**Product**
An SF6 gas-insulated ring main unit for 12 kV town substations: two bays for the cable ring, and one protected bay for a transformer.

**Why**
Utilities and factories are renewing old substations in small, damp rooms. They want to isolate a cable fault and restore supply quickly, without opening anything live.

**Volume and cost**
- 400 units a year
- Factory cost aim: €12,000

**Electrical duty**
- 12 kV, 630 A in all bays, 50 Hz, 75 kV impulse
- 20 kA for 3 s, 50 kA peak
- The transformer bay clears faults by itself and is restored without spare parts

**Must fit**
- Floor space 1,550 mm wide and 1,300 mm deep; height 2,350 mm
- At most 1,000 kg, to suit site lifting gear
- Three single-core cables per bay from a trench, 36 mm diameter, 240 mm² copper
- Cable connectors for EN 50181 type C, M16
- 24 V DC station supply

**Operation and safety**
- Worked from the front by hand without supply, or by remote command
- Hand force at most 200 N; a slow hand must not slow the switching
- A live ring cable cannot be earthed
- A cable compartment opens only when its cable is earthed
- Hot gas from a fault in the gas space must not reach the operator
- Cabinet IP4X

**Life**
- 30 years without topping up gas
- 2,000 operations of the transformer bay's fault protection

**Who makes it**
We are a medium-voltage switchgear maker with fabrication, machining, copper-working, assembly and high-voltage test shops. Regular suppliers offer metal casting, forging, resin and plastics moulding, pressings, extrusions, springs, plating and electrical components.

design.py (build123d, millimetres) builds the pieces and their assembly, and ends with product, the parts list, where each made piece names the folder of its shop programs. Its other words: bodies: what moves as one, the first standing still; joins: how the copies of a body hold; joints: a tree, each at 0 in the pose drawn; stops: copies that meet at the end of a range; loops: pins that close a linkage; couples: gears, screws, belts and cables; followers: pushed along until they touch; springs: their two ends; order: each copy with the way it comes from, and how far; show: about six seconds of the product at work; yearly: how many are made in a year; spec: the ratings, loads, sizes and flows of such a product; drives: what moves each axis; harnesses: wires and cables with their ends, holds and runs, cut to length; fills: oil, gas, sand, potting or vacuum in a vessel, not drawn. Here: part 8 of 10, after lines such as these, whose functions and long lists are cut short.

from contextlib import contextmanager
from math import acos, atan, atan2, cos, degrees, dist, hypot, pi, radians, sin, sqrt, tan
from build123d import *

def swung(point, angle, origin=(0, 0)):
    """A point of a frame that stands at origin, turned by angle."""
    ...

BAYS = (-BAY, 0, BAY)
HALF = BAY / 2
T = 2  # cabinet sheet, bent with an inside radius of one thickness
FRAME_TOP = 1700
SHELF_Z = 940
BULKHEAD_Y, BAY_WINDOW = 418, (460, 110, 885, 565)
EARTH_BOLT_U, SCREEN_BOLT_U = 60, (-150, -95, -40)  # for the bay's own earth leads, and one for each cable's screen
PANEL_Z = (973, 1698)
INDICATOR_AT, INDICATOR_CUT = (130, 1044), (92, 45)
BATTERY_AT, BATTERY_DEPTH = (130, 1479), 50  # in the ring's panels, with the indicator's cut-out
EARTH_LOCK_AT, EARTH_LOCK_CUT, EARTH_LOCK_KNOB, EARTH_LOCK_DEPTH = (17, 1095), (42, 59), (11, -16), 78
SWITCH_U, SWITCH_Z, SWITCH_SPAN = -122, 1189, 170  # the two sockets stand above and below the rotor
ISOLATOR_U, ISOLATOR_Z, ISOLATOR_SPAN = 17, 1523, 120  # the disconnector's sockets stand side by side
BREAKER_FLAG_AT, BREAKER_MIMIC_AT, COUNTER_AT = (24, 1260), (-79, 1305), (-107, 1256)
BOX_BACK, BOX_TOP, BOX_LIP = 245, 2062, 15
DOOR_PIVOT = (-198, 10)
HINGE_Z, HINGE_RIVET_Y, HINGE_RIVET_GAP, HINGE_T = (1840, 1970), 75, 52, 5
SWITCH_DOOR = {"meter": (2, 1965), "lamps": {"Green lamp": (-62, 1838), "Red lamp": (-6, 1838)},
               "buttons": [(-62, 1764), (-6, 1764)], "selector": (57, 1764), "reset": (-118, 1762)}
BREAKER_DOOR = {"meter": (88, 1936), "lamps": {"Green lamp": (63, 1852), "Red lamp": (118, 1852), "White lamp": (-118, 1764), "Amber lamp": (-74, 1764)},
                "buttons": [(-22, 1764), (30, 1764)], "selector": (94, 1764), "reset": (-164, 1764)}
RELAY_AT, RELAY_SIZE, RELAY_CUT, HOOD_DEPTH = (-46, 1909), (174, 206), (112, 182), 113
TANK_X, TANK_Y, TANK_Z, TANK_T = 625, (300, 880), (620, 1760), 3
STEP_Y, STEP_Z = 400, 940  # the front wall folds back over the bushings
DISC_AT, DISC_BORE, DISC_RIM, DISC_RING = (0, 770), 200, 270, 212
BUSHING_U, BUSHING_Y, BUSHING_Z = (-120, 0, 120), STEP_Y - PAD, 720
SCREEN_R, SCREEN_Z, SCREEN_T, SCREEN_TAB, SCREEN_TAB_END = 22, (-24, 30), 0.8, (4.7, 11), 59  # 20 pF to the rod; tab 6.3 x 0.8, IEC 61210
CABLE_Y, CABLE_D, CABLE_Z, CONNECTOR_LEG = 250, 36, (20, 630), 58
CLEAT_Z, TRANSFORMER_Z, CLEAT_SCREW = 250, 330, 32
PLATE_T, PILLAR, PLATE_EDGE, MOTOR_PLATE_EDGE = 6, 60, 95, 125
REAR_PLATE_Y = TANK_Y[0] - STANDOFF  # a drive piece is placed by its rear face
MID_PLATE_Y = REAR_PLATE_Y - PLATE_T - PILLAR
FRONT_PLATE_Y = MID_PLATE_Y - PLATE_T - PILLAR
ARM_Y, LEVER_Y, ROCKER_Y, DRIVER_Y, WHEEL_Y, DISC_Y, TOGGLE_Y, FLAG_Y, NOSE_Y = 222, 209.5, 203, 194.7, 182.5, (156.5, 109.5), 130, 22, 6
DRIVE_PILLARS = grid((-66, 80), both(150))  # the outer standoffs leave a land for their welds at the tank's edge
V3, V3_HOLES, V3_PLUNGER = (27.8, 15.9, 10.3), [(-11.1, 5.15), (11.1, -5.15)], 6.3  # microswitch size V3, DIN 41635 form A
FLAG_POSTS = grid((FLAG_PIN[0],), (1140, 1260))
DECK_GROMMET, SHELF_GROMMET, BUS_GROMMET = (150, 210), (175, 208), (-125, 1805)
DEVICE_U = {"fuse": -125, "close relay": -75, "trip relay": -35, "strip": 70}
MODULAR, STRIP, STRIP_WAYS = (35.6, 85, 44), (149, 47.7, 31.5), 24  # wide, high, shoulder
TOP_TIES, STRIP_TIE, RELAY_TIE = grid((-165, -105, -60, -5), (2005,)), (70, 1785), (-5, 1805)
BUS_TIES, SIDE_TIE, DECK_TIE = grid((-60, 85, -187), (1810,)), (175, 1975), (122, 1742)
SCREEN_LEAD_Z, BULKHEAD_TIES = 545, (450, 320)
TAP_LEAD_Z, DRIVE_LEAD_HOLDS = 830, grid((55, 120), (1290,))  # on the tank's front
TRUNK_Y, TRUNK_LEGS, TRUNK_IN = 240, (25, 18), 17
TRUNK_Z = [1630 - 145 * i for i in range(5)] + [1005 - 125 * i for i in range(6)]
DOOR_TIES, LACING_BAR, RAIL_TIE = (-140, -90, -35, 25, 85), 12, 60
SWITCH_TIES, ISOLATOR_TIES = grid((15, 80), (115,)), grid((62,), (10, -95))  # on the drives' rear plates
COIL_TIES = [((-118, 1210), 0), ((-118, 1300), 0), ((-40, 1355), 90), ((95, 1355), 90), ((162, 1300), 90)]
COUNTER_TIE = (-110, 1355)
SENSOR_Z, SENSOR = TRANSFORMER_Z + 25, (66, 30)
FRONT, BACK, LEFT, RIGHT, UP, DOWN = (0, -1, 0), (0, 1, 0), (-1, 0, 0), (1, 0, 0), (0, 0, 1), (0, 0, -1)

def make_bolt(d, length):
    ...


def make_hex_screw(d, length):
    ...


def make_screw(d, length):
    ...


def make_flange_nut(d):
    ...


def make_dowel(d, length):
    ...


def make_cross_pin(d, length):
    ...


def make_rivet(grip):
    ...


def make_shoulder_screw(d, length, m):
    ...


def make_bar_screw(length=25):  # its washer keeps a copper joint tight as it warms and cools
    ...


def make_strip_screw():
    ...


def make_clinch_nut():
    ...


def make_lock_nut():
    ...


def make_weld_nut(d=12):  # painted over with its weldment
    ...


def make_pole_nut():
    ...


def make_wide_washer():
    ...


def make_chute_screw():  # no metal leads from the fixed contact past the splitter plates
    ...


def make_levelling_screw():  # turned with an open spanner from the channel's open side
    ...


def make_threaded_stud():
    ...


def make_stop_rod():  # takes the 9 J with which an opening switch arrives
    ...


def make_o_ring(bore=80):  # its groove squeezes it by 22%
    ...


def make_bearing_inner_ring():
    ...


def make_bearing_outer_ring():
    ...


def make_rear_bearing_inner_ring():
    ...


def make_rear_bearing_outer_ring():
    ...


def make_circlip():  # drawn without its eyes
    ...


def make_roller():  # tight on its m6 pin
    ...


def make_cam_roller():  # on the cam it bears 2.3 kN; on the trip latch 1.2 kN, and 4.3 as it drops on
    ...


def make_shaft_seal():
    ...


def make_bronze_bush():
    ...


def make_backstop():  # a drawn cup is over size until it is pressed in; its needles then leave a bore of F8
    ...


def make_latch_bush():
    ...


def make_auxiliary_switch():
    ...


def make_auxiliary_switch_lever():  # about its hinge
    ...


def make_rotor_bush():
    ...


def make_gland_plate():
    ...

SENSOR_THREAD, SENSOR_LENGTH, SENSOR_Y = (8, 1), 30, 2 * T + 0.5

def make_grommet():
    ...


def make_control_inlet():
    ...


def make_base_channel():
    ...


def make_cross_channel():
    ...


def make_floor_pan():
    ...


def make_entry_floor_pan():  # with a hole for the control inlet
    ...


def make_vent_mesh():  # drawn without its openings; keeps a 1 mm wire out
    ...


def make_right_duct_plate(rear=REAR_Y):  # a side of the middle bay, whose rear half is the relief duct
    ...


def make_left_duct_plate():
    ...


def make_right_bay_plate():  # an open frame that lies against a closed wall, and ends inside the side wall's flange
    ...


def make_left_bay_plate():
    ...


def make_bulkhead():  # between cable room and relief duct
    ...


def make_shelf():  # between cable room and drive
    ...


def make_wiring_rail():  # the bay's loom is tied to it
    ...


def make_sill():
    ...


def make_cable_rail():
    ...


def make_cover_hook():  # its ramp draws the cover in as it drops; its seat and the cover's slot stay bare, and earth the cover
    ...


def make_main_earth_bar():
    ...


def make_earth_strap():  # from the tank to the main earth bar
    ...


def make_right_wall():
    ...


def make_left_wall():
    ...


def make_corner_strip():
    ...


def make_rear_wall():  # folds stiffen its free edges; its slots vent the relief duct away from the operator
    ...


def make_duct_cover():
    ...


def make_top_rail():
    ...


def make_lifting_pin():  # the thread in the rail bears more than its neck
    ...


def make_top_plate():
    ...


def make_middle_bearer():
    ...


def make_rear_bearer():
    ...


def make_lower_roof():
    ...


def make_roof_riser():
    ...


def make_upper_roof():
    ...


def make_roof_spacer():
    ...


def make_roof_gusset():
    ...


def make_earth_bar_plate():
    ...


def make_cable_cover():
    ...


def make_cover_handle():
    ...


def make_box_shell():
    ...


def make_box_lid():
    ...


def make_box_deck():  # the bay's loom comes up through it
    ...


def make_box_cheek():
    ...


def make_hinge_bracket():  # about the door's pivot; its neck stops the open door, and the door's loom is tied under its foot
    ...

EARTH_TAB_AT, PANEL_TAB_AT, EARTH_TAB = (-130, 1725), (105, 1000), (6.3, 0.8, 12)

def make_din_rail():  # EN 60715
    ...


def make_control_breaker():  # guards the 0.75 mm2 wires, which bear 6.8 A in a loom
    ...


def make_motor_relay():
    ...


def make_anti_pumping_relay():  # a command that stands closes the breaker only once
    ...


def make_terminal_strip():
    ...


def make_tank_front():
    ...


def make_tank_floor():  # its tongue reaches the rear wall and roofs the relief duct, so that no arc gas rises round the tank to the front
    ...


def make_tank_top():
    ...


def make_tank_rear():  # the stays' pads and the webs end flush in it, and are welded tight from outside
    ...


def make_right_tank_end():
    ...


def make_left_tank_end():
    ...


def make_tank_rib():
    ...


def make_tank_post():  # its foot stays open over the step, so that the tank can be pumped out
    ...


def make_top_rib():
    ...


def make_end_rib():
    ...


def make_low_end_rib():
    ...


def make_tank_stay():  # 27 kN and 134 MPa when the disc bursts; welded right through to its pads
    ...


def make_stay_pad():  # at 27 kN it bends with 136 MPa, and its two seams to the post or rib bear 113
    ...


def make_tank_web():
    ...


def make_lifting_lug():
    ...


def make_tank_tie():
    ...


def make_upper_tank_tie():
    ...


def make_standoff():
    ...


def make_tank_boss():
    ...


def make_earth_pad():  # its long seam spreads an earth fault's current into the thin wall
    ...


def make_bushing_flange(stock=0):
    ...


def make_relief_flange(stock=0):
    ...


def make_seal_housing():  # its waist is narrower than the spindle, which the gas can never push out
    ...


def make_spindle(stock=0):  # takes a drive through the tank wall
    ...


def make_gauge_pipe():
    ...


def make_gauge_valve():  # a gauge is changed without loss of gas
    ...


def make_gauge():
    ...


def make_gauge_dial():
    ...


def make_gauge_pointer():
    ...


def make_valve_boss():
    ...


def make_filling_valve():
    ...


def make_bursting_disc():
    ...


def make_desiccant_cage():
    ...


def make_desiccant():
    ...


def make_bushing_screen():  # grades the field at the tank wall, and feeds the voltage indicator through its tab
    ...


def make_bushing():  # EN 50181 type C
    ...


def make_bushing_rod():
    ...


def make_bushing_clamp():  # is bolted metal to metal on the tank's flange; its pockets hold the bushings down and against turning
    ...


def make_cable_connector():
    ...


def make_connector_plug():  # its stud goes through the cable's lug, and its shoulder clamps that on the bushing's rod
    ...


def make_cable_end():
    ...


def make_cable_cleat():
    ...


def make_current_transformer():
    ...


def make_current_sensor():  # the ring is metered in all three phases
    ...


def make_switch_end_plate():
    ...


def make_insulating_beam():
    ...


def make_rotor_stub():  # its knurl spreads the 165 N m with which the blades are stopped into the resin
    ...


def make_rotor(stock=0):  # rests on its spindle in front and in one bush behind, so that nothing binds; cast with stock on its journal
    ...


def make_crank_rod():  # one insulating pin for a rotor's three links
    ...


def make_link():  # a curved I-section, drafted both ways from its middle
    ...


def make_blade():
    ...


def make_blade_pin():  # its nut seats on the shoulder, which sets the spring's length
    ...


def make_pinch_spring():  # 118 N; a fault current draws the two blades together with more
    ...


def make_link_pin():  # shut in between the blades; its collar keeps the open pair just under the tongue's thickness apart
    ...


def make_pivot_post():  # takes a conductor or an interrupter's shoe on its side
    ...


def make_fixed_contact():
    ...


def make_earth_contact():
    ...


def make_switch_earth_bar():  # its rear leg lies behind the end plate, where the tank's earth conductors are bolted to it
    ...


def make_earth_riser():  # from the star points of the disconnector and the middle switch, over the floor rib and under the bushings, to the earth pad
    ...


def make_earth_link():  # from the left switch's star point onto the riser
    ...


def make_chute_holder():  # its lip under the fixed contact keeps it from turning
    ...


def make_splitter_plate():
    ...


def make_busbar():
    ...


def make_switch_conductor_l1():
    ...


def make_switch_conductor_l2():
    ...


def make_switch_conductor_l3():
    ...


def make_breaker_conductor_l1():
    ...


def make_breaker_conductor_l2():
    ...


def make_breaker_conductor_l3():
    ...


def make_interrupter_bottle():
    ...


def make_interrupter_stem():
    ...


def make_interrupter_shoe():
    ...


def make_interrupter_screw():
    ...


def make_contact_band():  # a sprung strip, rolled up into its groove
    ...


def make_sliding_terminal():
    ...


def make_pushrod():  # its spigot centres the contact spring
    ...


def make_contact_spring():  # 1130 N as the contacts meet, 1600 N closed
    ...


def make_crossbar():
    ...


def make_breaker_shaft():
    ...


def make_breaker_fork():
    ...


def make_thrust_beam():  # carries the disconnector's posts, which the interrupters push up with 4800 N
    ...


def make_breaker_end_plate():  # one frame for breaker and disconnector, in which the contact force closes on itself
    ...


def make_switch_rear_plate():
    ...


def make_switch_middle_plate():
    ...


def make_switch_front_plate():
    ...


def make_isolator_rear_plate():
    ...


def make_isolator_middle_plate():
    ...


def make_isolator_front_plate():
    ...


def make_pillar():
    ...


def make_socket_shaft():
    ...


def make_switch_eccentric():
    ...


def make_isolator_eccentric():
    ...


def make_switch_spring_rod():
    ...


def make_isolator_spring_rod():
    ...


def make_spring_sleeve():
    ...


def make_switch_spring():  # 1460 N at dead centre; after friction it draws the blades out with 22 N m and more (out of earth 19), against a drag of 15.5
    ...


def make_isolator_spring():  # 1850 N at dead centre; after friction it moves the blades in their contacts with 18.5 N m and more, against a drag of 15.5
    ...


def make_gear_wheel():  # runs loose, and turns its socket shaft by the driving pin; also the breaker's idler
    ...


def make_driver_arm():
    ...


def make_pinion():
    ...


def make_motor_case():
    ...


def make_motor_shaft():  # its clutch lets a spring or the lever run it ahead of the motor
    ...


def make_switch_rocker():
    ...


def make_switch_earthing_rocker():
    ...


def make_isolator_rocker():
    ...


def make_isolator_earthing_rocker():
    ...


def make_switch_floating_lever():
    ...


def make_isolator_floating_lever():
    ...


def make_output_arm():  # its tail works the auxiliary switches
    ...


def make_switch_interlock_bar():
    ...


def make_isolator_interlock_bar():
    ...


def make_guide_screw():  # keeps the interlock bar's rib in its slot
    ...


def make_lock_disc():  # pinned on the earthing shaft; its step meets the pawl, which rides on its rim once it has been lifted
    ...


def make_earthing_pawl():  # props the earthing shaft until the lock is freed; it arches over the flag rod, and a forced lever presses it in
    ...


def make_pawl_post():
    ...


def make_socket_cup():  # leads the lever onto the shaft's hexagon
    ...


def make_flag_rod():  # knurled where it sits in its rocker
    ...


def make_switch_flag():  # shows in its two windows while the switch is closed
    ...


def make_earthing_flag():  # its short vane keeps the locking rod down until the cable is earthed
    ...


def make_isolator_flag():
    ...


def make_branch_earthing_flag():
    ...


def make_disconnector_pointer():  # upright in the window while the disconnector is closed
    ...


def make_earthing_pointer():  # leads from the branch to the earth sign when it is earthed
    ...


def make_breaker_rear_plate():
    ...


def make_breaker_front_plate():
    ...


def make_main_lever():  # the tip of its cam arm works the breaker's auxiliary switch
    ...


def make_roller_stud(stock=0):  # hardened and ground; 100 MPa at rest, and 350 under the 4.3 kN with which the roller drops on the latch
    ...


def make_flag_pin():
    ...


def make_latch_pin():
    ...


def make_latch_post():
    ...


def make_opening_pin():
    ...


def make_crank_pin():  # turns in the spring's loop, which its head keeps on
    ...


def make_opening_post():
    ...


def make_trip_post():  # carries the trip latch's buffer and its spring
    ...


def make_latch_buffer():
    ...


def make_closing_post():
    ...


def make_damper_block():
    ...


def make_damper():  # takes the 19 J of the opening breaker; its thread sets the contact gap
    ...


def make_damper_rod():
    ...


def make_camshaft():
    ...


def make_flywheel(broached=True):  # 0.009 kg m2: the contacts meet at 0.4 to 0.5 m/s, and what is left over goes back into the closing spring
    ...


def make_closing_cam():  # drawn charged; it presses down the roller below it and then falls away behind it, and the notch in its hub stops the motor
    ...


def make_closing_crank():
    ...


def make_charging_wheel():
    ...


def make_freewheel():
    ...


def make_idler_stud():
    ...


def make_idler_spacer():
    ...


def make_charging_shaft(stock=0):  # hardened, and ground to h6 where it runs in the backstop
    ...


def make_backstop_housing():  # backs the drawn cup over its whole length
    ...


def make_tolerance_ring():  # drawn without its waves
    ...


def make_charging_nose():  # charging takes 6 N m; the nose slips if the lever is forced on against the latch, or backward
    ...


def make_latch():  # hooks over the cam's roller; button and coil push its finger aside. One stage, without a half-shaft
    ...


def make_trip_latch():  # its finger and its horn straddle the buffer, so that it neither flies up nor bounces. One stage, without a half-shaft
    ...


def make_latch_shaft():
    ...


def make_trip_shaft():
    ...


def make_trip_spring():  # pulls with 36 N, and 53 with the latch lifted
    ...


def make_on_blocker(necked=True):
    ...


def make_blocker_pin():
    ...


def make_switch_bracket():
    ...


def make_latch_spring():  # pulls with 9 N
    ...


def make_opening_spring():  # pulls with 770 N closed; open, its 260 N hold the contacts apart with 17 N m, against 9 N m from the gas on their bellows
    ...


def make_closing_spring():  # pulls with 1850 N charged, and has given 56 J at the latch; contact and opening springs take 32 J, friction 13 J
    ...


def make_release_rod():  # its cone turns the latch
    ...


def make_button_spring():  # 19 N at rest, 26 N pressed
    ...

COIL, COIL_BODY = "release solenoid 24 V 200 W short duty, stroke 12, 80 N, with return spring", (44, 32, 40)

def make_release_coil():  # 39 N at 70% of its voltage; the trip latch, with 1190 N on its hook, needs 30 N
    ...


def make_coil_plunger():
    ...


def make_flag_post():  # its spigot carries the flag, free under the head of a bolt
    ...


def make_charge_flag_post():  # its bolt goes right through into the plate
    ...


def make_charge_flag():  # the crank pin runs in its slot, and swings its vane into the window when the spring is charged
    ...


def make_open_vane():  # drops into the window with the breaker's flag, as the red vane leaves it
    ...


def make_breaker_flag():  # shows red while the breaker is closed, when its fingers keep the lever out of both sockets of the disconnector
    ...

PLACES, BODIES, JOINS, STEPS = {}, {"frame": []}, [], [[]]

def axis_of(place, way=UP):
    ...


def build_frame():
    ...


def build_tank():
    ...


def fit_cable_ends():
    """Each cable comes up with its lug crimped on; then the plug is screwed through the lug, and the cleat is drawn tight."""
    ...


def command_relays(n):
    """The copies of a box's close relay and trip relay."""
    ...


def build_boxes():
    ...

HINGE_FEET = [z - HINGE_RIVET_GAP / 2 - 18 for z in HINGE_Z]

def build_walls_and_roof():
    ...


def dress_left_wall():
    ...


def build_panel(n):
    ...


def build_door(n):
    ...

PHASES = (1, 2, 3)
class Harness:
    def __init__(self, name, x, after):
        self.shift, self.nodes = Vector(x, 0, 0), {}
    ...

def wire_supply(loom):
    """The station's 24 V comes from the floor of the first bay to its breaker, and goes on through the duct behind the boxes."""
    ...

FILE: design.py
def wire_box(n):
    """From the upper terminals on the rail to the door. The selector feeds the buttons or the remote terminal; each command pulls in its relay."""
    switch, loom = n < 3, Harness(f"Box {n}", BAYS[n - 1], f"@door {n}")
    layout = SWITCH_DOOR if switch else BREAKER_DOOR
    own = lambda piece, k=0: [name for name in BODIES[f"door {n}"] if name.startswith(piece + "-")][k]
    devices = [(f"Control breaker-{n}", MODULAR, 2), *[(relay, MODULAR, 4) for relay in command_relays(n)], (f"Terminal strip-{n}", STRIP, STRIP_WAYS)]
    for k, ((u, z), name, device) in enumerate(zip(TOP_TIES, DEVICE_U, devices)):
        loom.terminals(name, *device, UP)
        loom.tie(f"top {k}", f"Box shell-{n}", (u, BOX_BACK - T - 10.5, z), RIGHT)
        loom.run(f"top {k}", name, slack=5)
    loom.lane("top 0", "top 1", "top 2", "top 3")
    loom.tie("hinge", f"Hinge bracket-{2 * n}", (DOOR_PIVOT[0] + 22, HINGE_RIVET_Y - 5, HINGE_FEET[1] - 7.5), FRONT)
    lane, level = {f"door {k}": u for k, u in enumerate(DOOR_TIES[:4 if switch else 5])}, HINGE_FEET[0] + HINGE_T + 2.5
    for name, u in lane.items():
        loom.tie(name, own("Lacing lug"), (u, T + LACING_BAR + 6, level), RIGHT)
    loom.stick("side", f"Box shell-{n}", (T + 8 - HALF, *SIDE_TIE), (0, -0.87, -0.5))
    loom.run("top 0", "side", cover="spiral")
    loom.run("side", "hinge", cover="spiral")
    loom.run("hinge", (-178, 36, 1885), (-172, 36, 1825), "door 0", slack=25, cover="spiral")
    loom.lane(*lane)
    backs = {piece.split()[0].lower(): (own(piece), "screw", at, 38, 11) for piece, at in layout["lamps"].items()}
    backs.update({name: (own("Push button", k), "screw", layout["buttons"][k], 42, 11) for k, name in enumerate(("close", "open"))})
    backs.update(selector=(own("Selector"), "screw", layout["selector"], 55, 6), reset=(own("Reset button"), "lead", layout["reset"], 14, 4),
                 meter=(own("Meter"), "screw", (layout["meter"][0], layout["meter"][1] - 20), 45, 5.08))
    if not switch:
        backs["relay"] = ("Relay-1", "screw", (RELAY_AT[0], RELAY_AT[1] - 30), 140 - HOOD_DEPTH, 5.08)
    for name, (on, by, (u, z), y, pitch) in backs.items():
        loom.end(name, on, by, (u, y, z), BACK, row=RIGHT, pitch=pitch)
        hold = min(list(lane)[1:], key=lambda stop: abs(abs(lane[stop] - u) - 30) + (lane[stop] > u))
        if switch and name == "meter":
            loom.stick("riser", own("Switch door"), (u + 56, T + 5, z - 75), UP)
            loom.lane("door 3", "riser")
            loom.run("riser", (u + 36, y + 5, z - 25), name, cover="ties")
        else:
            loom.run(hold, (u + (4 if lane[hold] > u else -4), max(y, 35) + 8, level + 0.2 * (z - level)), name, **({"cover": "ties"} if name in ("meter", "relay") else {}))
    loom.end("bond", own("Earth tab"), "spade 6.3", (EARTH_TAB_AT[0], T + EARTH_TAB[2] - 4, EARTH_TAB_AT[1]), BACK)
    loom.run("door 0", (-142, 35, 1775), "bond")
    loom.wire("+24V", "plus", "fuse.1", "strip.1")
    loom.wire("0V", "minus", "fuse.2", "strip.5")
    loom.wire("+24V", "feed", "strip.3", "meter.1")
    loom.wire("0V", "return", "strip.8", *[f"{name}.2" for name in ("amber", "green", "red", "meter") if name in backs])
    loom.wire("LOCAL", "signal", "selector.2", "open.1", "close.1")
    loom.wire("REMOTE", "signal", "selector.3", "strip.12")
    for state, way, lamp, relay in (("CLOSED", 9, "red", "trip relay"), ("OPEN", 10, "green", "close relay")):
        loom.wire(state, "power", f"strip.{way}", f"{relay}.4")
        loom.wire(state, "signal", f"{relay}.4", f"{lamp}.1")
    loom.wire("CLOSE", "signal", "close.2", "close relay.1", "strip.13")
    loom.wire("TRIP", "signal", *["relay.11"] * (not switch), "open.2", "trip relay.1", "strip.14")
    loom.wire("PE", "current", "meter.6", "strip.18")
    loom.wire("PE", "earth", "bond.1", "strip.21")
    for k in (1, 2):
        loom.wire(f"RESET{k}", "signal", f"reset.{k}", f"meter.{6 + k}" if switch else f"relay.{8 + k}")
    for k in PHASES:
        loom.wire(f"I{k}", "current", f"strip.{14 + k}", f"{'meter' if switch else 'relay'}.{2 + k}")
    if switch:
        loom.wire("ENABLED", "signal", "strip.24", "selector.1")
        loom.wire("0V", "minus", "strip.7", "trip relay.3", "close relay.3")
    else:
        loom.wire("+24V", "feed", "strip.2", "selector.1")
        loom.wire("+24V", "feed", "strip.4", "white.1", "relay.1")
        loom.wire("0V", "return", "strip.7", "relay.2")
        loom.wire("CHARGED", "signal", "strip.11", "white.2")
        loom.wire("ALARM", "signal", "relay.12", "amber.1")
        for k in PHASES:
            loom.wire(f"I{k}M", "current", f"relay.{5 + k}", f"meter.{2 + k}")


def wire_bay(n):
    """From the lower terminals down the wiring rail: indicator, bushing screens and current transformers, which all bays have."""
    loom = Harness(f"Bay {n}", BAYS[n - 1], "@box 3")
    loom.terminals("strip", f"Terminal strip-{n}", STRIP, STRIP_WAYS, DOWN)
    loom.tie("box", f"Box shell-{n}", (STRIP_TIE[0], BOX_BACK - T - 9, STRIP_TIE[1]), UP)
    loom.tie("relays", f"Box shell-{n}", (RELAY_TIE[0], BOX_BACK - T - 5, RELAY_TIE[1]), RIGHT)
    for name, relay in zip(("close relay", "trip relay"), command_relays(n)):
        loom.terminals(name, relay, MODULAR, 4, DOWN)
        loom.run(name, "relays")
    loom.run("strip", "box")
    loom.run("relays", (45, BOX_BACK - 9, 1812), "box")
    rail, plate = [f"rail {k}" for k in range(len(TRUNK_Z))], ("Right bay plate-1", "Right duct plate-1", "Right bay plate-2")[n - 1]
    for name, z in zip(rail, TRUNK_Z):
        loom.tie(name, f"Wiring rail-{n}", (HALF - T - TRUNK_IN, TRUNK_Y - (10 if z > SWITCH_Z + 100 else 8 if z > SHELF_Z else 7), z), UP)
    loom.tie("deck", f"Box shell-{n}", (DECK_TIE[0], BOX_BACK - T - 11, DECK_TIE[1]), (0.87, 0, -0.5))
    loom.run("box", "deck", cover="spiral")
    loom.run("deck", (*DECK_GROMMET, FRAME_TOP), "rail 0", cover="spiral")
    loom.lane(*rail[:6])
    loom.run("rail 5", (*SHELF_GROMMET, SHELF_Z), "rail 6", cover="spiral")
    loom.stick("side", plate, (HALF - T - 7, CABLE_Y + 30, CLEAT_Z + 55), (0, -0.6, 0.8))
    loom.lane(*rail[6:], "side")
    loom.end("indicator", f"Voltage indicator-{n}", "pluggable 5.08 8", (INDICATOR_AT[0], 50, INDICATOR_AT[1]), BACK, row=RIGHT)
    loom.leads("shutter", f"Shutter sensor-{n}", (0, 0, SENSOR_LENGTH), UP, RIGHT)
    loom.run("rail 4", (196, 195, 1018), (190, 125, 1005), "indicator", slack=30, cover="spiral")
    for k, u in zip(PHASES, BUSHING_U):
        loom.end(f"screen {k}", f"Bushing screen-{3 * n - 3 + k}", "spade 6.3", (u, BUSHING_Y - sum(SCREEN_TAB) / 2, BUSHING_Z + SCREEN_TAB_END - 4), UP)
        loom.stick(f"tank {k}", "Tank front-1", (u + 40, STEP_Y - 4, TAP_LEAD_Z), RIGHT)
        loom.run(f"tank {k}", f"screen {k}")
        loom.wire(f"U{k}", "signal", f"screen {k}.1", f"indicator.{3 + k}")
        loom.tie(f"cable {k}", f"Cable rail-{n}", (u + RAIL_TIE, CABLE_Y + 40, CLEAT_Z), RIGHT)
        core = f"Current transformer-{k}" if n == 3 else f"Current sensor-{3 * n - 3 + k}"
        loom.end(f"core {k}", core, "screw", (u + 10, CABLE_Y + 28, SENSOR_Z), DOWN, row=RIGHT, pitch=8)
        loom.run(f"core {k}", f"cable {k}", slack=5)
        loom.wire(f"I{k}", "current", f"core {k}.1", f"strip.{14 + k}")
        loom.wire("PE", "current", f"core {k}.2", f"strip.{17 + k}")
    loom.stick("screens", plate, (HALF - T - 4, 305, TAP_LEAD_Z), BACK)
    loom.lane("tank 1", "tank 2", "tank 3", "screens")
    loom.run("rail 6", (176, 230, 850), (174, 256, 835), "screens", cover="ties")
    loom.lane("cable 1", "cable 2", "cable 3", "side")
    loom.earth_lug(n, RIGHT)
    loom.stick("earth 0", f"Bulkhead-{n}", (112, BULKHEAD_Y - 4, 255), UP)
    loom.stick("earth 1", plate, (HALF - T - 4, 350, 285), FRONT)
    loom.run("bar", (100, BULKHEAD_Y - 9, 218), "earth 0", cover="sleeve")
    loom.run("earth 0", (135, BULKHEAD_Y - 20, 285), "earth 1", cover="sleeve")
    loom.run("earth 1", "side", cover="sleeve")
    loom.wire("PE", "earth", "bar.1", "strip.21")
    loom.end("panel", f"Earth tab-{n}", "spade 6.3", (PANEL_TAB_AT[0], T + EARTH_TAB[2] - 4, PANEL_TAB_AT[1]), BACK)
    loom.stick("bond", plate, (HALF - T - 4, 150, PANEL_Z[0] + 5), FRONT)
    loom.run("rail 5", (196, 208, 978), "bond", cover="sleeve")
    loom.run("bond", (150, 80, 990), "panel", slack=35, cover="sleeve")
    loom.wire("PE", "earth", "indicator.7", "strip.22")
    loom.wire("PE", "earth", "panel.1", "strip.23")
    if n < 3:  # the ring's indicator, and through it the earthing lock, are fed by way of the battery unit
        loom.end("battery", f"Battery unit-{n}", "pluggable 5.08 4", (BATTERY_AT[0], BATTERY_DEPTH, BATTERY_AT[1]), BACK, row=RIGHT)
        loom.run("rail 1", (196, 195, 1453), (190, 125, 1440), "battery", slack=30, cover="spiral")
        loom.wire("+24V", "feed", "strip.2", "battery.1")
        loom.wire("0V", "return", "strip.5", "battery.2")
        loom.wire("BACKED", "feed", "battery.3", "indicator.1")
        loom.wire("0V", "return", "battery.4", "indicator.2")
    else:
        loom.wire("+24V", "feed", "strip.2", "indicator.1")
        loom.wire("0V", "return", "strip.5", "indicator.2")
    return loom


def wire_screens(n):
    """The conducting skin of each cable connector is earthed, so that it is safe to touch."""
    loom = Harness(f"Screens {n}", BAYS[n - 1], "@box 3")
    loom.earth_lug(n, UP)
    for k, z in enumerate(BULKHEAD_TIES):
        loom.stick(f"wall {k}", f"Bulkhead-{n}", (EARTH_BOLT_U, BULKHEAD_Y - 5, z), UP)
    loom.lane("wall 0", "wall 1", "bar")
    for k, u, way in zip(PHASES, BUSHING_U, (RIGHT, (0.8, 0, -0.6), (-0.8, 0, -0.6))):
        loom.end(f"connector {k}", f"Cable connector-{3 * n - 3 + k}", "lead", (u, CABLE_Y + CONNECTOR_LEG / 2, SCREEN_LEAD_Z), BACK)
        loom.stick(f"lead {k}", f"Bulkhead-{n}", (u + 35 * way[0], BULKHEAD_Y - 5, SCREEN_LEAD_Z - 15), way)
        loom.run(f"connector {k}", f"lead {k}")
        loom.wire("PE", "earth", f"connector {k}.1", "bar.1")
    loom.lane("lead 1", "lead 2", "wall 0", "lead 3")


def signal_leads(loom, name, number):
    """Common, break and make."""
    loom.leads(name, f"Auxiliary switch-{number}", (0, -V3[1] / 2, V3[2] / 2), FRONT, axis_of(PLACES["Auxiliary switch"][number - 1], RIGHT))


def wire_switch_drive(n):
    """The relays reverse the motor, whose current passes the auxiliary switches. The selector is fed through the shutter's sensor, so that no command
    starts the motor with the lever in or the padlock on. The indicator frees the earthing lock while the cable is dead."""
    loom, y = wire_bay(n), REAR_PLATE_Y - PLATE_T - 7
    signal_leads(loom, "closed", 2 * n - 1)
    signal_leads(loom, "earthed", 2 * n)
    loom.leads("motor", f"Motor case-{n}", (26, 0, 115), RIGHT, RIGHT)
    loom.end("lock", f"Earthing lock-{n}", "pluggable 5.08 2", (EARTH_LOCK_AT[0], EARTH_LOCK_DEPTH, EARTH_LOCK_AT[1]), BACK, row=RIGHT)
    for k, (u, z) in enumerate(SWITCH_TIES):
        loom.tie(f"plate {k}", f"Switch rear plate-{n}", (SWITCH_U + u, y, SWITCH_Z + z), RIGHT)
    u, z = swung(DRIVE_PILLARS[-1], 0, (SWITCH_U, SWITCH_Z))
    loom.tie("pillar", f"Pillar-{8 * n}", (u, TOGGLE_Y, z + 11), BACK)
    loom.run("motor", (u + 2, FRONT_PLATE_Y - 8, z + 22), "pillar", cover="sleeve")
    loom.run("shutter", (u - 38, 66, z - 70), (u - 10, FRONT_PLATE_Y - 14, z + 22), "pillar", cover="sleeve")
    loom.run("pillar", (u - 4, MID_PLATE_Y, z + 22), (u - 22, 205, z - 10), "plate 1", cover="sleeve")
    for k, (u, z) in enumerate(DRIVE_LEAD_HOLDS):
        loom.stick(f"drive {k}", "Tank front-1", (u, TANK_Y[0] - 6, z), RIGHT)
    loom.lane("closed", "plate 0", "plate 1", "drive 0", "drive 1")
    loom.run("drive 1", (160, 250, 1290), (180, 226, 1305), "rail 2", cover="ties")
    loom.run("earthed", (-62, y, 1255), (-70, y, 1285), "plate 1")
    loom.run("indicator", (70, 125, 1070), "lock", cover="sleeve")
    loom.wire("+24V", "plus", "strip.1", "earthed.1")
    for net, start, end in (("UNEARTHED", "earthed.2", "closed.1"), ("OPEN", "closed.2", "strip.10"), ("CLOSED", "closed.3", "strip.9"),
                            ("M1", "close relay.1", "motor.1"), ("M2", "trip relay.1", "motor.2")):
        loom.wire(net, "power", start, end)
    loom.wire("+24V", "feed", "strip.3", "shutter.1")
    loom.wire("ENABLED", "signal", "shutter.2", "strip.24")
    loom.wire("0V", "return", "close relay.2", "strip.6")
    loom.wire("0V", "return", "trip relay.2", "strip.7")
    loom.wire("EARTHED", "signal", "earthed.3", "strip.11")
    loom.wire("DEAD", "signal", "indicator.3", "lock.1")
    loom.wire("0V", "return", "indicator.8", "lock.2")
    return loom

def wire_breaker_drive():
    """The motor runs until the spring is charged, but not while On is held. Each coil's current passes the breaker's auxiliary switch, the closing coil's also the spring's.
    Both relays work only with the disconnector closed, so that no command takes the earth off the cable; the closing one also needs both shutters shut."""
    loom, y = wire_bay(3), REAR_PLATE_Y - PLATE_T - 5
    for number, name in enumerate(("disconnector", "breaker", "charge", "on"), 5):
        signal_leads(loom, name, number)
    for number, name in enumerate(("trip coil", "closing coil"), 1):
        loom.leads(name, f"Release coil-{number}", (0, COIL_BODY[1] / 2, -7), BACK)
    loom.leads("motor", "Motor case-3", (26, 0, 115), RIGHT)
    loom.end("counter", "Counter-1", "pluggable 5.08 2", (COUNTER_AT[0], 34, COUNTER_AT[1]), BACK, row=RIGHT)
    for k, (z, u) in enumerate(ISOLATOR_TIES):
        loom.tie(f"plate {k}", "Isolator rear plate-1", (ISOLATOR_U - u, y, ISOLATOR_Z + z), RIGHT)
    for k, ((u, z), across) in enumerate(COIL_TIES):
        loom.tie(f"coils {k}", "Breaker front plate-1", (u, MID_PLATE_Y + 5, z), RIGHT if across else UP)
    for k, (u, z) in enumerate((COUNTER_TIE, COIL_TIES[-1][0])):
        loom.tie(f"front {k}", "Breaker front plate-1", (u, MID_PLATE_Y - PLATE_T - 4, z), RIGHT)
    loom.lane("disconnector", "plate 0", "plate 1")
    loom.run("plate 1", (172, y, 1584), "rail 0", cover="ties")
    loom.lane("closing coil", "coils 0", "coils 1", "coils 2", "coils 3", "coils 4", "rail 2")
    loom.run("trip coil", "coils 2")
    loom.run("counter", (-125, 110, 1305), "front 0", slack=40, cover="sleeve")
    loom.tie("post", "Flag post-2", (FLAG_POSTS[1][0], 110, FLAG_POSTS[1][1] - 11), BACK)
    loom.run("shutter", (-20, 62, 1170), (-115, 72, 1225), "post", cover="sleeve")
    loom.stick("front 2", "Breaker front plate-1", (-50, MID_PLATE_Y - PLATE_T - 4, 1222), RIGHT)
    loom.run("on", (12, 106, 1241), "front 2", cover="sleeve")
    loom.run("front 2", (-98, 115, 1230), (-122, 84, 1242), "post", cover="sleeve")
    loom.run("post", (-158, 140, 1265), (-150, 150, 1325), "front 0", cover="sleeve")
    loom.run("front 0", (-88, 154, 1375), (-75, 163, 1386), (-62, 173, 1375), "coils 2", cover="sleeve")
    loom.run("motor", "front 1", cover="sleeve")
    loom.run("front 1", (188, 158, 1298), (196, 200, 1298), "rail 2", cover="sleeve")
    loom.run("breaker", (150, y - 7, 1018), (188, y - 5, 1022), "rail 4", cover="ties")
    loom.run("charge", (150, 195, 1025), "rail 4", cover="ties")
    loom.wire("+24V", "plus", "strip.1", "breaker.1")
    loom.wire("+24V", "plus", "strip.3", "on.1")
    loom.wire("RELEASED", "power", "on.2", "motor.1")
    for net, *pins in (("OPEN", "breaker.2", "strip.10"), ("CLOSED", "breaker.3", "strip.9"), ("CHARGE", "charge.3", "motor.2"), ("TRIP COIL", "trip relay.1", "trip coil.1"),
                       ("CLOSING COIL", "close relay.1", "closing coil.1"), ("CHARGED", "closing coil.2", "strip.11", "charge.2")):
        loom.wire(net, "power", *pins)
    loom.wire("0V", "minus", "charge.1", "strip.6")
    loom.wire("0V", "minus", "trip coil.2", "strip.7")
    loom.wire("0V", "return", "disconnector.1", "strip.8")
    loom.wire("CONNECTED", "signal", "disconnector.3", "trip relay.2", "shutter.2")
    loom.wire("ENABLED", "signal", "shutter.1", "close relay.2")
    loom.wire("CLOSED", "power", "strip.9", "counter.1")
    loom.wire("0V", "return", "counter.2", "strip.5")


def each(name, value):
    return {f"{name} {n}": value for n in (1, 2, 3)}


def scenes(*steps):
    pose = {}
    return [{"move": (pose := {**pose, **moves}), "seconds": seconds} for seconds, moves in steps]


build_frame()
build_tank()
fit_cable_ends()
build_boxes()
build_walls_and_roof()
for bay in (0, 1, 2):
    build_panel(bay)
for bay in (2, 1, 0):
    build_door(bay)
dress_left_wall()
wire_supply(wire_switch_drive(1))
wire_switch_drive(2)
wire_breaker_drive()
for bay in (1, 2, 3):
    wire_screens(bay)
    wire_box(bay)


def copies(piece, places):
    return [place * piece for place in places]


if __name__ == "__main__":
    assembly = Compound(children=[
        *copies(make_base_channel(), PLACES["Base channel"]),  # Base channel
        *copies(make_weld_nut(), PLACES["Weld nut"]),  # Weld nut
        *copies(make_cross_channel(), PLACES["Cross channel"]),  # Cross channel
        *copies(make_levelling_screw(), PLACES["Levelling screw"]),  # Levelling screw
        *copies(make_entry_floor_pan(), PLACES["Entry floor pan"]),  # Entry floor pan
        *copies(make_vent_mesh(), PLACES["Vent mesh"]),  # Vent mesh
        *copies(make_bulkhead(), PLACES["Bulkhead"]),  # Bulkhead
        *copies(make_weld_nut(8), PLACES["Weld nut M8"]),  # Weld nut M8
        *copies(make_weld_nut(10), PLACES["Weld nut M10"]),  # Weld nut M10
        *copies(make_left_bay_plate(), PLACES["Left bay plate"]),  # Left bay plate
        *copies(make_cover_hook(), PLACES["Cover hook"]),  # Cover hook
        *copies(make_clinch_nut(), PLACES["Clinch nut"]),  # Clinch nut
        *copies(make_shelf(), PLACES["Shelf"]),  # Shelf
        *copies(make_cable_rail(), PLACES["Cable rail"]),  # Cable rail
        *copies(make_sill(), PLACES["Sill"]),  # Sill
        *copies(make_right_bay_plate(), PLACES["Right bay plate"]),  # Right bay plate
        *copies(make_wiring_rail(), PLACES["Wiring rail"]),  # Wiring rail
        *copies(make_bolt(8, 12), PLACES["Bolt M8x12"]),  # Bolt M8x12
        *copies(make_gland_plate(), PLACES["Gland plate"]),  # Gland plate
        *copies(make_grommet(), PLACES["Grommet"]),  # Grommet
        *copies(make_control_inlet(), PLACES["Control inlet"]),  # Control inlet
        *copies(make_floor_pan(), PLACES["Floor pan"]),  # Floor pan
        *copies(make_left_duct_plate(), PLACES["Left duct plate"]),  # Left duct plate
        *copies(make_right_duct_plate(), PLACES["Right duct plate"]),  # Right duct plate
        *copies(make_rivet(4), PLACES["Rivet grip 4"]),  # Rivet grip 4
        *copies(make_main_earth_bar(), PLACES["Main earth bar"]),  # Main earth bar
        *copies(make_bolt(8, 20), PLACES["Bolt M8x20"]),  # Bolt M8x20
        *copies(make_flange_nut(8), PLACES["Flange nut M8"]),  # Flange nut M8
        *copies(make_tank_front(), PLACES["Tank front"]),  # Tank front
        *copies(make_seal_housing(), PLACES["Seal housing"]),  # Seal housing
        *copies(make_standoff(), PLACES["Standoff"]),  # Standoff
        *copies(make_gauge_pipe(), PLACES["Gauge pipe"]),  # Gauge pipe
        *copies(make_tank_boss(), PLACES["Tank boss"]),  # Tank boss
        *copies(make_earth_pad(), PLACES["Earth pad"]),  # Earth pad
        *copies(make_bushing_flange(), PLACES["Bushing flange"]),  # Bushing flange
        *copies(make_tank_post(), PLACES["Tank post"]),  # Tank post
        *copies(make_stay_pad(), PLACES["Stay pad"]),  # Stay pad
        *copies(make_tank_stay(), PLACES["Tank stay"]),  # Tank stay
        *copies(make_tank_floor(), PLACES["Tank floor"]),  # Tank floor
        *copies(make_tank_rib(), PLACES["Tank rib"]),  # Tank rib
        *copies(make_tank_web(), PLACES["Tank web"]),  # Tank web
        *copies(make_desiccant_cage(), PLACES["Desiccant cage"]),  # Desiccant cage
        *copies(make_relief_flange(), PLACES["Relief flange"]),  # Relief flange
        *copies(make_left_tank_end(), PLACES["Left tank end"]),  # Left tank end
        *copies(make_right_tank_end(), PLACES["Right tank end"]),  # Right tank end
        *copies(make_end_rib(), PLACES["End rib"]),  # End rib
        *copies(make_low_end_rib(), PLACES["Low end rib"]),  # Low end rib
        *copies(make_valve_boss(), PLACES["Valve boss"]),  # Valve boss
        *copies(make_tank_top(), PLACES["Tank top"]),  # Tank top
        *copies(make_top_rib(), PLACES["Top rib"]),  # Top rib
        *copies(make_lifting_lug(), PLACES["Lifting lug"]),  # Lifting lug
        *copies(make_bushing_rod(), PLACES["Bushing rod"]),  # Bushing rod
        *copies(make_bushing_screen(), PLACES["Bushing screen"]),  # Bushing screen
        *copies(make_bushing(), PLACES["Bushing"]),  # Bushing
        *copies(make_o_ring(), PLACES["O-ring"]),  # O-ring
        *copies(make_bushing_clamp(), PLACES["Bushing clamp"]),  # Bushing clamp
        *copies(make_bolt(8, 35), PLACES["Bolt M8x35"]),  # Bolt M8x35
        *copies(make_shaft_seal(), PLACES["Shaft seal"]),  # Shaft seal
        *copies(make_spindle(), PLACES["Spindle"]),  # Spindle
        *copies(make_rear_bearing_inner_ring(), PLACES["Rear bearing inner ring"]),  # Rear bearing inner ring
        *copies(make_rear_bearing_outer_ring(), PLACES["Rear bearing outer ring"]),  # Rear bearing outer ring
        *copies(make_bearing_inner_ring(), PLACES["Bearing inner ring"]),  # Bearing inner ring
        *copies(make_bearing_outer_ring(), PLACES["Bearing outer ring"]),  # Bearing outer ring
        *copies(make_circlip(), PLACES["Circlip"]),  # Circlip
        *copies(make_bursting_disc(), PLACES["Bursting disc"]),  # Bursting disc
        *copies(make_o_ring(DISC_RING), PLACES["Disc O-ring"]),  # Disc O-ring
        *copies(make_filling_valve(), PLACES["Filling valve"]),  # Filling valve
        *copies(make_thrust_beam(), PLACES["Thrust beam"]),  # Thrust beam
        *copies(make_pivot_post(), PLACES["Pivot post"]),  # Pivot post
        *copies(make_blade(), PLACES["Blade"]),  # Blade
        *copies(make_blade_pin(), PLACES["Blade pin"]),  # Blade pin
        *copies(make_link_pin(), PLACES["Link pin"]),  # Link pin
        *copies(make_link(), PLACES["Link"]),  # Link
        *copies(make_pinch_spring(), PLACES["Pinch spring"]),  # Pinch spring
        *copies(make_lock_nut(), PLACES["Lock nut"]),  # Lock nut
        *copies(make_bolt(8, 55), PLACES["Bolt M8x55"]),  # Bolt M8x55
        *copies(make_rotor_stub(), PLACES["Rotor stub"]),  # Rotor stub
        *copies(make_rotor(), PLACES["Rotor"]),  # Rotor
        *copies(make_crank_rod(), PLACES["Crank rod"]),  # Crank rod
        *copies(make_insulating_beam(), PLACES["Insulating beam"]),  # Insulating beam
        *copies(make_fixed_contact(), PLACES["Fixed contact"]),  # Fixed contact
        *copies(make_bolt(8, 40), PLACES["Bolt M8x40"]),  # Bolt M8x40
        *copies(make_sliding_terminal(), PLACES["Sliding terminal"]),  # Sliding terminal
        *copies(make_contact_band(), PLACES["Contact band"]),  # Contact band
        *copies(make_interrupter_bottle(), PLACES["Interrupter bottle"]),  # Interrupter bottle
        *copies(make_interrupter_stem(), PLACES["Interrupter stem"]),  # Interrupter stem
        *copies(make_interrupter_shoe(), PLACES["Interrupter shoe"]),  # Interrupter shoe
        *copies(make_interrupter_screw(), PLACES["Interrupter screw"]),  # Interrupter screw
        *copies(make_threaded_stud(), PLACES["Threaded stud"]),  # Threaded stud
        *copies(make_pole_nut(), PLACES["Pole nut"]),  # Pole nut
        *copies(make_pushrod(), PLACES["Pushrod"]),  # Pushrod
        *copies(make_contact_spring(), PLACES["Contact spring"]),  # Contact spring
        *copies(make_crossbar(), PLACES["Crossbar"]),  # Crossbar
        *copies(make_shoulder_screw(12, 70, 10), PLACES["Shoulder screw 12x70 M10"]),  # Shoulder screw 12x70 M10
        *copies(make_bar_screw(), PLACES["Bar screw"]),  # Bar screw
        *copies(make_breaker_shaft(), PLACES["Breaker shaft"]),  # Breaker shaft
        *copies(make_breaker_fork(), PLACES["Breaker fork"]),  # Breaker fork
        *copies(make_breaker_end_plate(), PLACES["Breaker end plate"]),  # Breaker end plate
        *copies(make_rotor_bush(), PLACES["Rotor bush"]),  # Rotor bush
        *copies(make_bolt(10, 25), PLACES["Bolt M10x25"]),  # Bolt M10x25
        *copies(make_hex_screw(8, 20), PLACES["Hex screw M8x20"]),  # Hex screw M8x20
        *copies(make_switch_earth_bar(), PLACES["Switch earth bar"]),  # Switch earth bar
        *copies(make_earth_contact(), PLACES["Earth contact"]),  # Earth contact
        *copies(make_breaker_conductor_l1(), PLACES["Breaker conductor L1"]),  # Breaker conductor L1
        *copies(make_breaker_conductor_l2(), PLACES["Breaker conductor L2"]),  # Breaker conductor L2
        *copies(make_breaker_conductor_l3(), PLACES["Breaker conductor L3"]),  # Breaker conductor L3
        *copies(make_chute_holder(), PLACES["Chute holder"]),  # Chute holder
        *copies(make_splitter_plate(), PLACES["Splitter plate"]),  # Splitter plate
        *copies(make_chute_screw(), PLACES["Chute screw"]),  # Chute screw
        *copies(make_switch_end_plate(), PLACES["Switch end plate"]),  # Switch end plate
        *copies(make_switch_conductor_l1(), PLACES["Switch conductor L1"]),  # Switch conductor L1
        *copies(make_switch_conductor_l2(), PLACES["Switch conductor L2"]),  # Switch conductor L2
        *copies(make_switch_conductor_l3(), PLACES["Switch conductor L3"]),  # Switch conductor L3
        *copies(make_busbar(), PLACES["Busbar"]),  # Busbar
        *copies(make_tank_tie(), PLACES["Tank tie"]),  # Tank tie
        *copies(make_upper_tank_tie(), PLACES["Upper tank tie"]),  # Upper tank tie
        *copies(make_earth_riser(), PLACES["Earth riser"]),  # Earth riser
        *copies(make_bar_screw(20), PLACES["Short bar screw"]),  # Short bar screw
        *copies(make_earth_link(), PLACES["Earth link"]),  # Earth link
        *copies(make_bar_screw(40), PLACES["Long bar screw"]),  # Long bar screw
        *copies(make_flange_nut(10), PLACES["Flange nut M10"]),  # Flange nut M10
        *copies(make_desiccant(), PLACES["Desiccant"]),  # Desiccant
        *copies(make_tank_rear(), PLACES["Tank rear"]),  # Tank rear
        *copies(make_switch_rear_plate(), PLACES["Switch rear plate"]),  # Switch rear plate
        *copies(make_bronze_bush(), PLACES["Bronze bush"]),  # Bronze bush
        *copies(make_pillar(), PLACES["Pillar"]),  # Pillar
        *copies(make_output_arm(), PLACES["Output arm"]),  # Output arm
        *copies(make_dowel(12, 18), PLACES["Dowel 12x18"]),  # Dowel 12x18
        *copies(make_auxiliary_switch(), PLACES["Auxiliary switch"]),  # Auxiliary switch
        *copies(make_auxiliary_switch_lever(), PLACES["Auxiliary switch lever"]),  # Auxiliary switch lever
        *copies(make_screw(3, 16), PLACES["Screw M3x16"]),  # Screw M3x16
        *copies(make_switch_floating_lever(), PLACES["Switch floating lever"]),  # Switch floating lever
        *copies(make_switch_middle_plate(), PLACES["Switch middle plate"]),  # Switch middle plate
        *copies(make_stop_rod(), PLACES["Stop rod"]),  # Stop rod
        *copies(make_socket_shaft(), PLACES["Socket shaft"]),  # Socket shaft
        *copies(make_switch_eccentric(), PLACES["Switch eccentric"]),  # Switch eccentric
        *copies(make_gear_wheel(), PLACES["Gear wheel"]),  # Gear wheel
        *copies(make_driver_arm(), PLACES["Driver arm"]),  # Driver arm
        *copies(make_cross_pin(6, 35), PLACES["Cross pin 6x35"]),  # Cross pin 6x35
        *copies(make_dowel(12, 30), PLACES["Dowel 12x30"]),  # Dowel 12x30
        *copies(make_switch_rocker(), PLACES["Switch rocker"]),  # Switch rocker
        *copies(make_dowel(12, 14), PLACES["Dowel 12x14"]),  # Dowel 12x14
        *copies(make_flag_rod(), PLACES["Flag rod"]),  # Flag rod
        *copies(make_switch_earthing_rocker(), PLACES["Switch earthing rocker"]),  # Switch earthing rocker
        *copies(make_switch_spring_rod(), PLACES["Switch spring rod"]),  # Switch spring rod
        *copies(make_switch_spring(), PLACES["Switch spring"]),  # Switch spring
        *copies(make_spring_sleeve(), PLACES["Spring sleeve"]),  # Spring sleeve
        *copies(make_dowel(12, 55), PLACES["Dowel 12x55"]),  # Dowel 12x55
        *copies(make_switch_front_plate(), PLACES["Switch front plate"]),  # Switch front plate
        *copies(make_switch_interlock_bar(), PLACES["Switch interlock bar"]),  # Switch interlock bar
        *copies(make_guide_screw(), PLACES["Guide screw"]),  # Guide screw
        *copies(make_earthing_pawl(), PLACES["Earthing pawl"]),  # Earthing pawl
        *copies(make_pawl_post(), PLACES["Pawl post"]),  # Pawl post
        *copies(make_lock_disc(), PLACES["Lock disc"]),  # Lock disc
        *copies(make_motor_case(), PLACES["Motor case"]),  # Motor case
        *copies(make_motor_shaft(), PLACES["Motor shaft"]),  # Motor shaft
        *copies(make_bolt(6, 12), PLACES["Bolt M6x12"]),  # Bolt M6x12
        *copies(make_isolator_rear_plate(), PLACES["Isolator rear plate"]),  # Isolator rear plate
        *copies(make_isolator_floating_lever(), PLACES["Isolator floating lever"]),  # Isolator floating lever
        *copies(make_isolator_middle_plate(), PLACES["Isolator middle plate"]),  # Isolator middle plate
        *copies(make_socket_shaft(), PLACES["Isolator shaft"]),  # Isolator shaft
        *copies(make_isolator_eccentric(), PLACES["Isolator eccentric"]),  # Isolator eccentric
        *copies(make_isolator_rocker(), PLACES["Isolator rocker"]),  # Isolator rocker
        *copies(make_isolator_earthing_rocker(), PLACES["Isolator earthing rocker"]),  # Isolator earthing rocker
        *copies(make_isolator_spring_rod(), PLACES["Isolator spring rod"]),  # Isolator spring rod
        *copies(make_isolator_spring(), PLACES["Isolator spring"]),  # Isolator spring
        *copies(make_isolator_front_plate(), PLACES["Isolator front plate"]),  # Isolator front plate
        *copies(make_isolator_interlock_bar(), PLACES["Isolator interlock bar"]),  # Isolator interlock bar
        *copies(make_latch_pin(), PLACES["Latch pin"]),  # Latch pin
        *copies(make_latch_spring(), PLACES["Latch spring"]),  # Latch spring
        *copies(make_breaker_rear_plate(), PLACES["Breaker rear plate"]),  # Breaker rear plate
        *copies(make_damper_block(), PLACES["Damper block"]),  # Damper block
        *copies(make_latch_bush(), PLACES["Latch bush"]),  # Latch bush
        *copies(make_latch_post(), PLACES["Latch post"]),  # Latch post
        *copies(make_trip_post(), PLACES["Trip post"]),  # Trip post
        *copies(make_latch_buffer(), PLACES["Latch buffer"]),  # Latch buffer
        *copies(make_opening_post(), PLACES["Opening post"]),  # Opening post
        *copies(make_flange_nut(12), PLACES["Flange nut M12"]),  # Flange nut M12
        *copies(make_damper(), PLACES["Damper"]),  # Damper
        *copies(make_damper_rod(), PLACES["Damper rod"]),  # Damper rod
        *copies(make_charging_shaft(), PLACES["Charging shaft"]),  # Charging shaft
        *copies(make_pinion(), PLACES["Pinion"]),  # Pinion
        *copies(make_cross_pin(4, 24), PLACES["Cross pin 4x24"]),  # Cross pin 4x24
        *copies(make_idler_spacer(), PLACES["Idler spacer"]),  # Idler spacer
        *copies(make_idler_stud(), PLACES["Idler stud"]),  # Idler stud
        *copies(make_camshaft(), PLACES["Camshaft"]),  # Camshaft
        *copies(make_freewheel(), PLACES["Freewheel"]),  # Freewheel
        *copies(make_charging_wheel(), PLACES["Charging wheel"]),  # Charging wheel
        *copies(make_flywheel(), PLACES["Flywheel"]),  # Flywheel
        *copies(make_wide_washer(), PLACES["Wide washer"]),  # Wide washer
        *copies(make_main_lever(), PLACES["Main lever"]),  # Main lever
        *copies(make_roller_stud(), PLACES["Roller stud"]),  # Roller stud
        *copies(make_roller(), PLACES["Roller"]),  # Roller
        *copies(make_dowel(10, 28), PLACES["Dowel 10x28"]),  # Dowel 10x28
        *copies(make_cam_roller(), PLACES["Cam roller"]),  # Cam roller
        *copies(make_opening_pin(), PLACES["Opening pin"]),  # Opening pin
        *copies(make_flag_pin(), PLACES["Flag pin"]),  # Flag pin
        *copies(make_on_blocker(), PLACES["On blocker"]),  # On blocker
        *copies(make_blocker_pin(), PLACES["Blocker pin"]),  # Blocker pin
        *copies(make_closing_cam(), PLACES["Closing cam"]),  # Closing cam
        *copies(make_cross_pin(6, 50), PLACES["Cross pin 6x50"]),  # Cross pin 6x50
        *copies(make_dowel(10, 24), PLACES["Dowel 10x24"]),  # Dowel 10x24
        *copies(make_opening_spring(), PLACES["Opening spring"]),  # Opening spring
        *copies(make_trip_shaft(), PLACES["Trip shaft"]),  # Trip shaft
        *copies(make_trip_latch(), PLACES["Trip latch"]),  # Trip latch
        *copies(make_trip_spring(), PLACES["Trip spring"]),  # Trip spring
        *copies(make_latch_shaft(), PLACES["Latch shaft"]),  # Latch shaft
        *copies(make_latch(), PLACES["Latch"]),  # Latch
        *copies(make_breaker_front_plate(), PLACES["Breaker front plate"]),  # Breaker front plate
        *copies(make_backstop_housing(), PLACES["Backstop housing"]),  # Backstop housing
        *copies(make_backstop(), PLACES["Backstop"]),  # Backstop
        *copies(make_closing_post(), PLACES["Closing post"]),  # Closing post
        *copies(make_flag_post(), PLACES["Flag post"]),  # Flag post
        *copies(make_release_coil(), PLACES["Release coil"]),  # Release coil
        *copies(make_coil_plunger(), PLACES["Coil plunger"]),  # Coil plunger
        *copies(make_release_rod(), PLACES["Release rod"]),  # Release rod
        *copies(make_button_spring(), PLACES["Button spring"]),  # Button spring
        *copies(make_switch_bracket(), PLACES["Switch bracket"]),  # Switch bracket
        *copies(make_screw(5, 12), PLACES["Screw M5x12"]),  # Screw M5x12
        *copies(make_tolerance_ring(), PLACES["Tolerance ring"]),  # Tolerance ring
        *copies(make_charging_nose(), PLACES["Charging nose"]),  # Charging nose
        *copies(make_charge_flag_post(), PLACES["Charge flag post"]),  # Charge flag post
        *copies(make_crank_pin(), PLACES["Crank pin"]),  # Crank pin
        *copies(make_charge_flag(), PLACES["Charge flag"]),  # Charge flag
        *copies(make_closing_crank(), PLACES["Closing crank"]),  # Closing crank
        *copies(make_bolt(6, 35), PLACES["Bolt M6x35"]),  # Bolt M6x35
        *copies(make_closing_spring(), PLACES["Closing spring"]),  # Closing spring
        *copies(make_gauge_valve(), PLACES["Gauge valve"]),  # Gauge valve
        *copies(make_gauge(), PLACES["Gauge"]),  # Gauge
        *copies(make_gauge_dial(), PLACES["Gauge dial"]),  # Gauge dial
        *copies(make_gauge_pointer(), PLACES["Gauge pointer"]),  # Gauge pointer
        *copies(make_earth_strap(), PLACES["Earth strap"]),  # Earth strap
        *copies(make_switch_flag(), PLACES["Switch flag"]),  # Switch flag
        *copies(make_socket_cup(), PLACES["Socket cup"]),  # Socket cup
        *copies(make_earthing_flag(), PLACES["Earthing flag"]),  # Earthing flag
        *copies(make_disconnector_pointer(), PLACES["Disconnector pointer"]),  # Disconnector pointer
        *copies(make_earthing_pointer(), PLACES["Earthing pointer"]),  # Earthing pointer
        *copies(make_isolator_flag(), PLACES["Isolator flag"]),  # Isolator flag
        *copies(make_branch_earthing_flag(), PLACES["Branch earthing flag"]),  # Branch earthing flag
        *copies(make_breaker_flag(), PLACES["Breaker flag"]),  # Breaker flag
        *copies(make_open_vane(), PLACES["Open vane"]),  # Open vane
        *copies(make_cable_cleat(), PLACES["Cable cleat"]),  # Cable cleat
        *copies(make_current_transformer(), PLACES["Current transformer"]),  # Current transformer
        *copies(make_cable_connector(), PLACES["Cable connector"]),  # Cable connector
        *copies(make_current_sensor(), PLACES["Current sensor"]),  # Current sensor
        *copies(make_cable_end(), PLACES["Cable end"]),  # Cable end
        *copies(make_connector_plug(), PLACES["Connector plug"]),  # Connector plug
        *copies(make_box_shell(), PLACES["Box shell"]),  # Box shell
        *copies(make_box_deck(), PLACES["Box deck"]),  # Box deck
        *copies(make_box_lid(), PLACES["Box lid"]),  # Box lid
        *copies(make_din_rail(), PLACES["DIN rail"]),  # DIN rail
        *copies(make_control_breaker(), PLACES["Control breaker"]),  # Control breaker
        *copies(make_motor_relay(), PLACES["Motor relay"]),  # Motor relay
        *copies(make_terminal_strip(), PLACES["Terminal strip"]),  # Terminal strip
        *copies(make_screw(4.8, 9.5), PLACES["Sheet screw 9.5"]),  # Sheet screw 9.5
        *copies(make_anti_pumping_relay(), PLACES["Anti-pumping relay"]),  # Anti-pumping relay
        *copies(make_box_cheek(), PLACES["Box cheek"]),  # Box cheek
        *copies(make_hinge_bracket(), PLACES["Hinge bracket"]),  # Hinge bracket
        *copies(make_rivet(9), PLACES["Rivet grip 9"]),  # Rivet grip 9
        *copies(make_rear_wall(), PLACES["Rear wall"]),  # Rear wall
        *copies(make_left_wall(), PLACES["Left wall"]),  # Left wall
        *copies(make_earth_bar_plate(), PLACES["Earth bar plate"]),  # Earth bar plate
        *copies(make_top_rail(), PLACES["Top rail"]),  # Top rail
        *copies(make_lifting_pin(), PLACES["Lifting pin"]),  # Lifting pin
        *copies(make_duct_cover(), PLACES["Duct cover"]),  # Duct cover
        *copies(make_screw(4.8, 6.5), PLACES["Sheet screw 6.5"]),  # Sheet screw 6.5
        *copies(make_corner_strip(), PLACES["Corner strip"]),  # Corner strip
        *copies(make_strip_screw(), PLACES["Strip screw"]),  # Strip screw
        *copies(make_right_wall(), PLACES["Right wall"]),  # Right wall
        *copies(make_top_plate(), PLACES["Top plate"]),  # Top plate
        *copies(make_middle_bearer(), PLACES["Middle bearer"]),  # Middle bearer
        *copies(make_bolt(6, 16), PLACES["Bolt M6x16"]),  # Bolt M6x16
        *copies(make_lower_roof(), PLACES["Lower roof"]),  # Lower roof
        *copies(make_rear_bearer(), PLACES["Rear bearer"]),  # Rear bearer
        *copies(make_roof_riser(), PLACES["Roof riser"]),  # Roof riser
        *copies(make_upper_roof(), PLACES["Upper roof"]),  # Upper roof
        *copies(make_roof_spacer(), PLACES["Roof spacer"]),  # Roof spacer
        *copies(make_roof_gusset(), PLACES["Roof gusset"]),  # Roof gusset
        *copies(make_cable_cover(), PLACES["Cable cover"]),  # Cable cover
        *copies(make_cover_handle(), PLACES["Cover handle"]),  # Cover handle
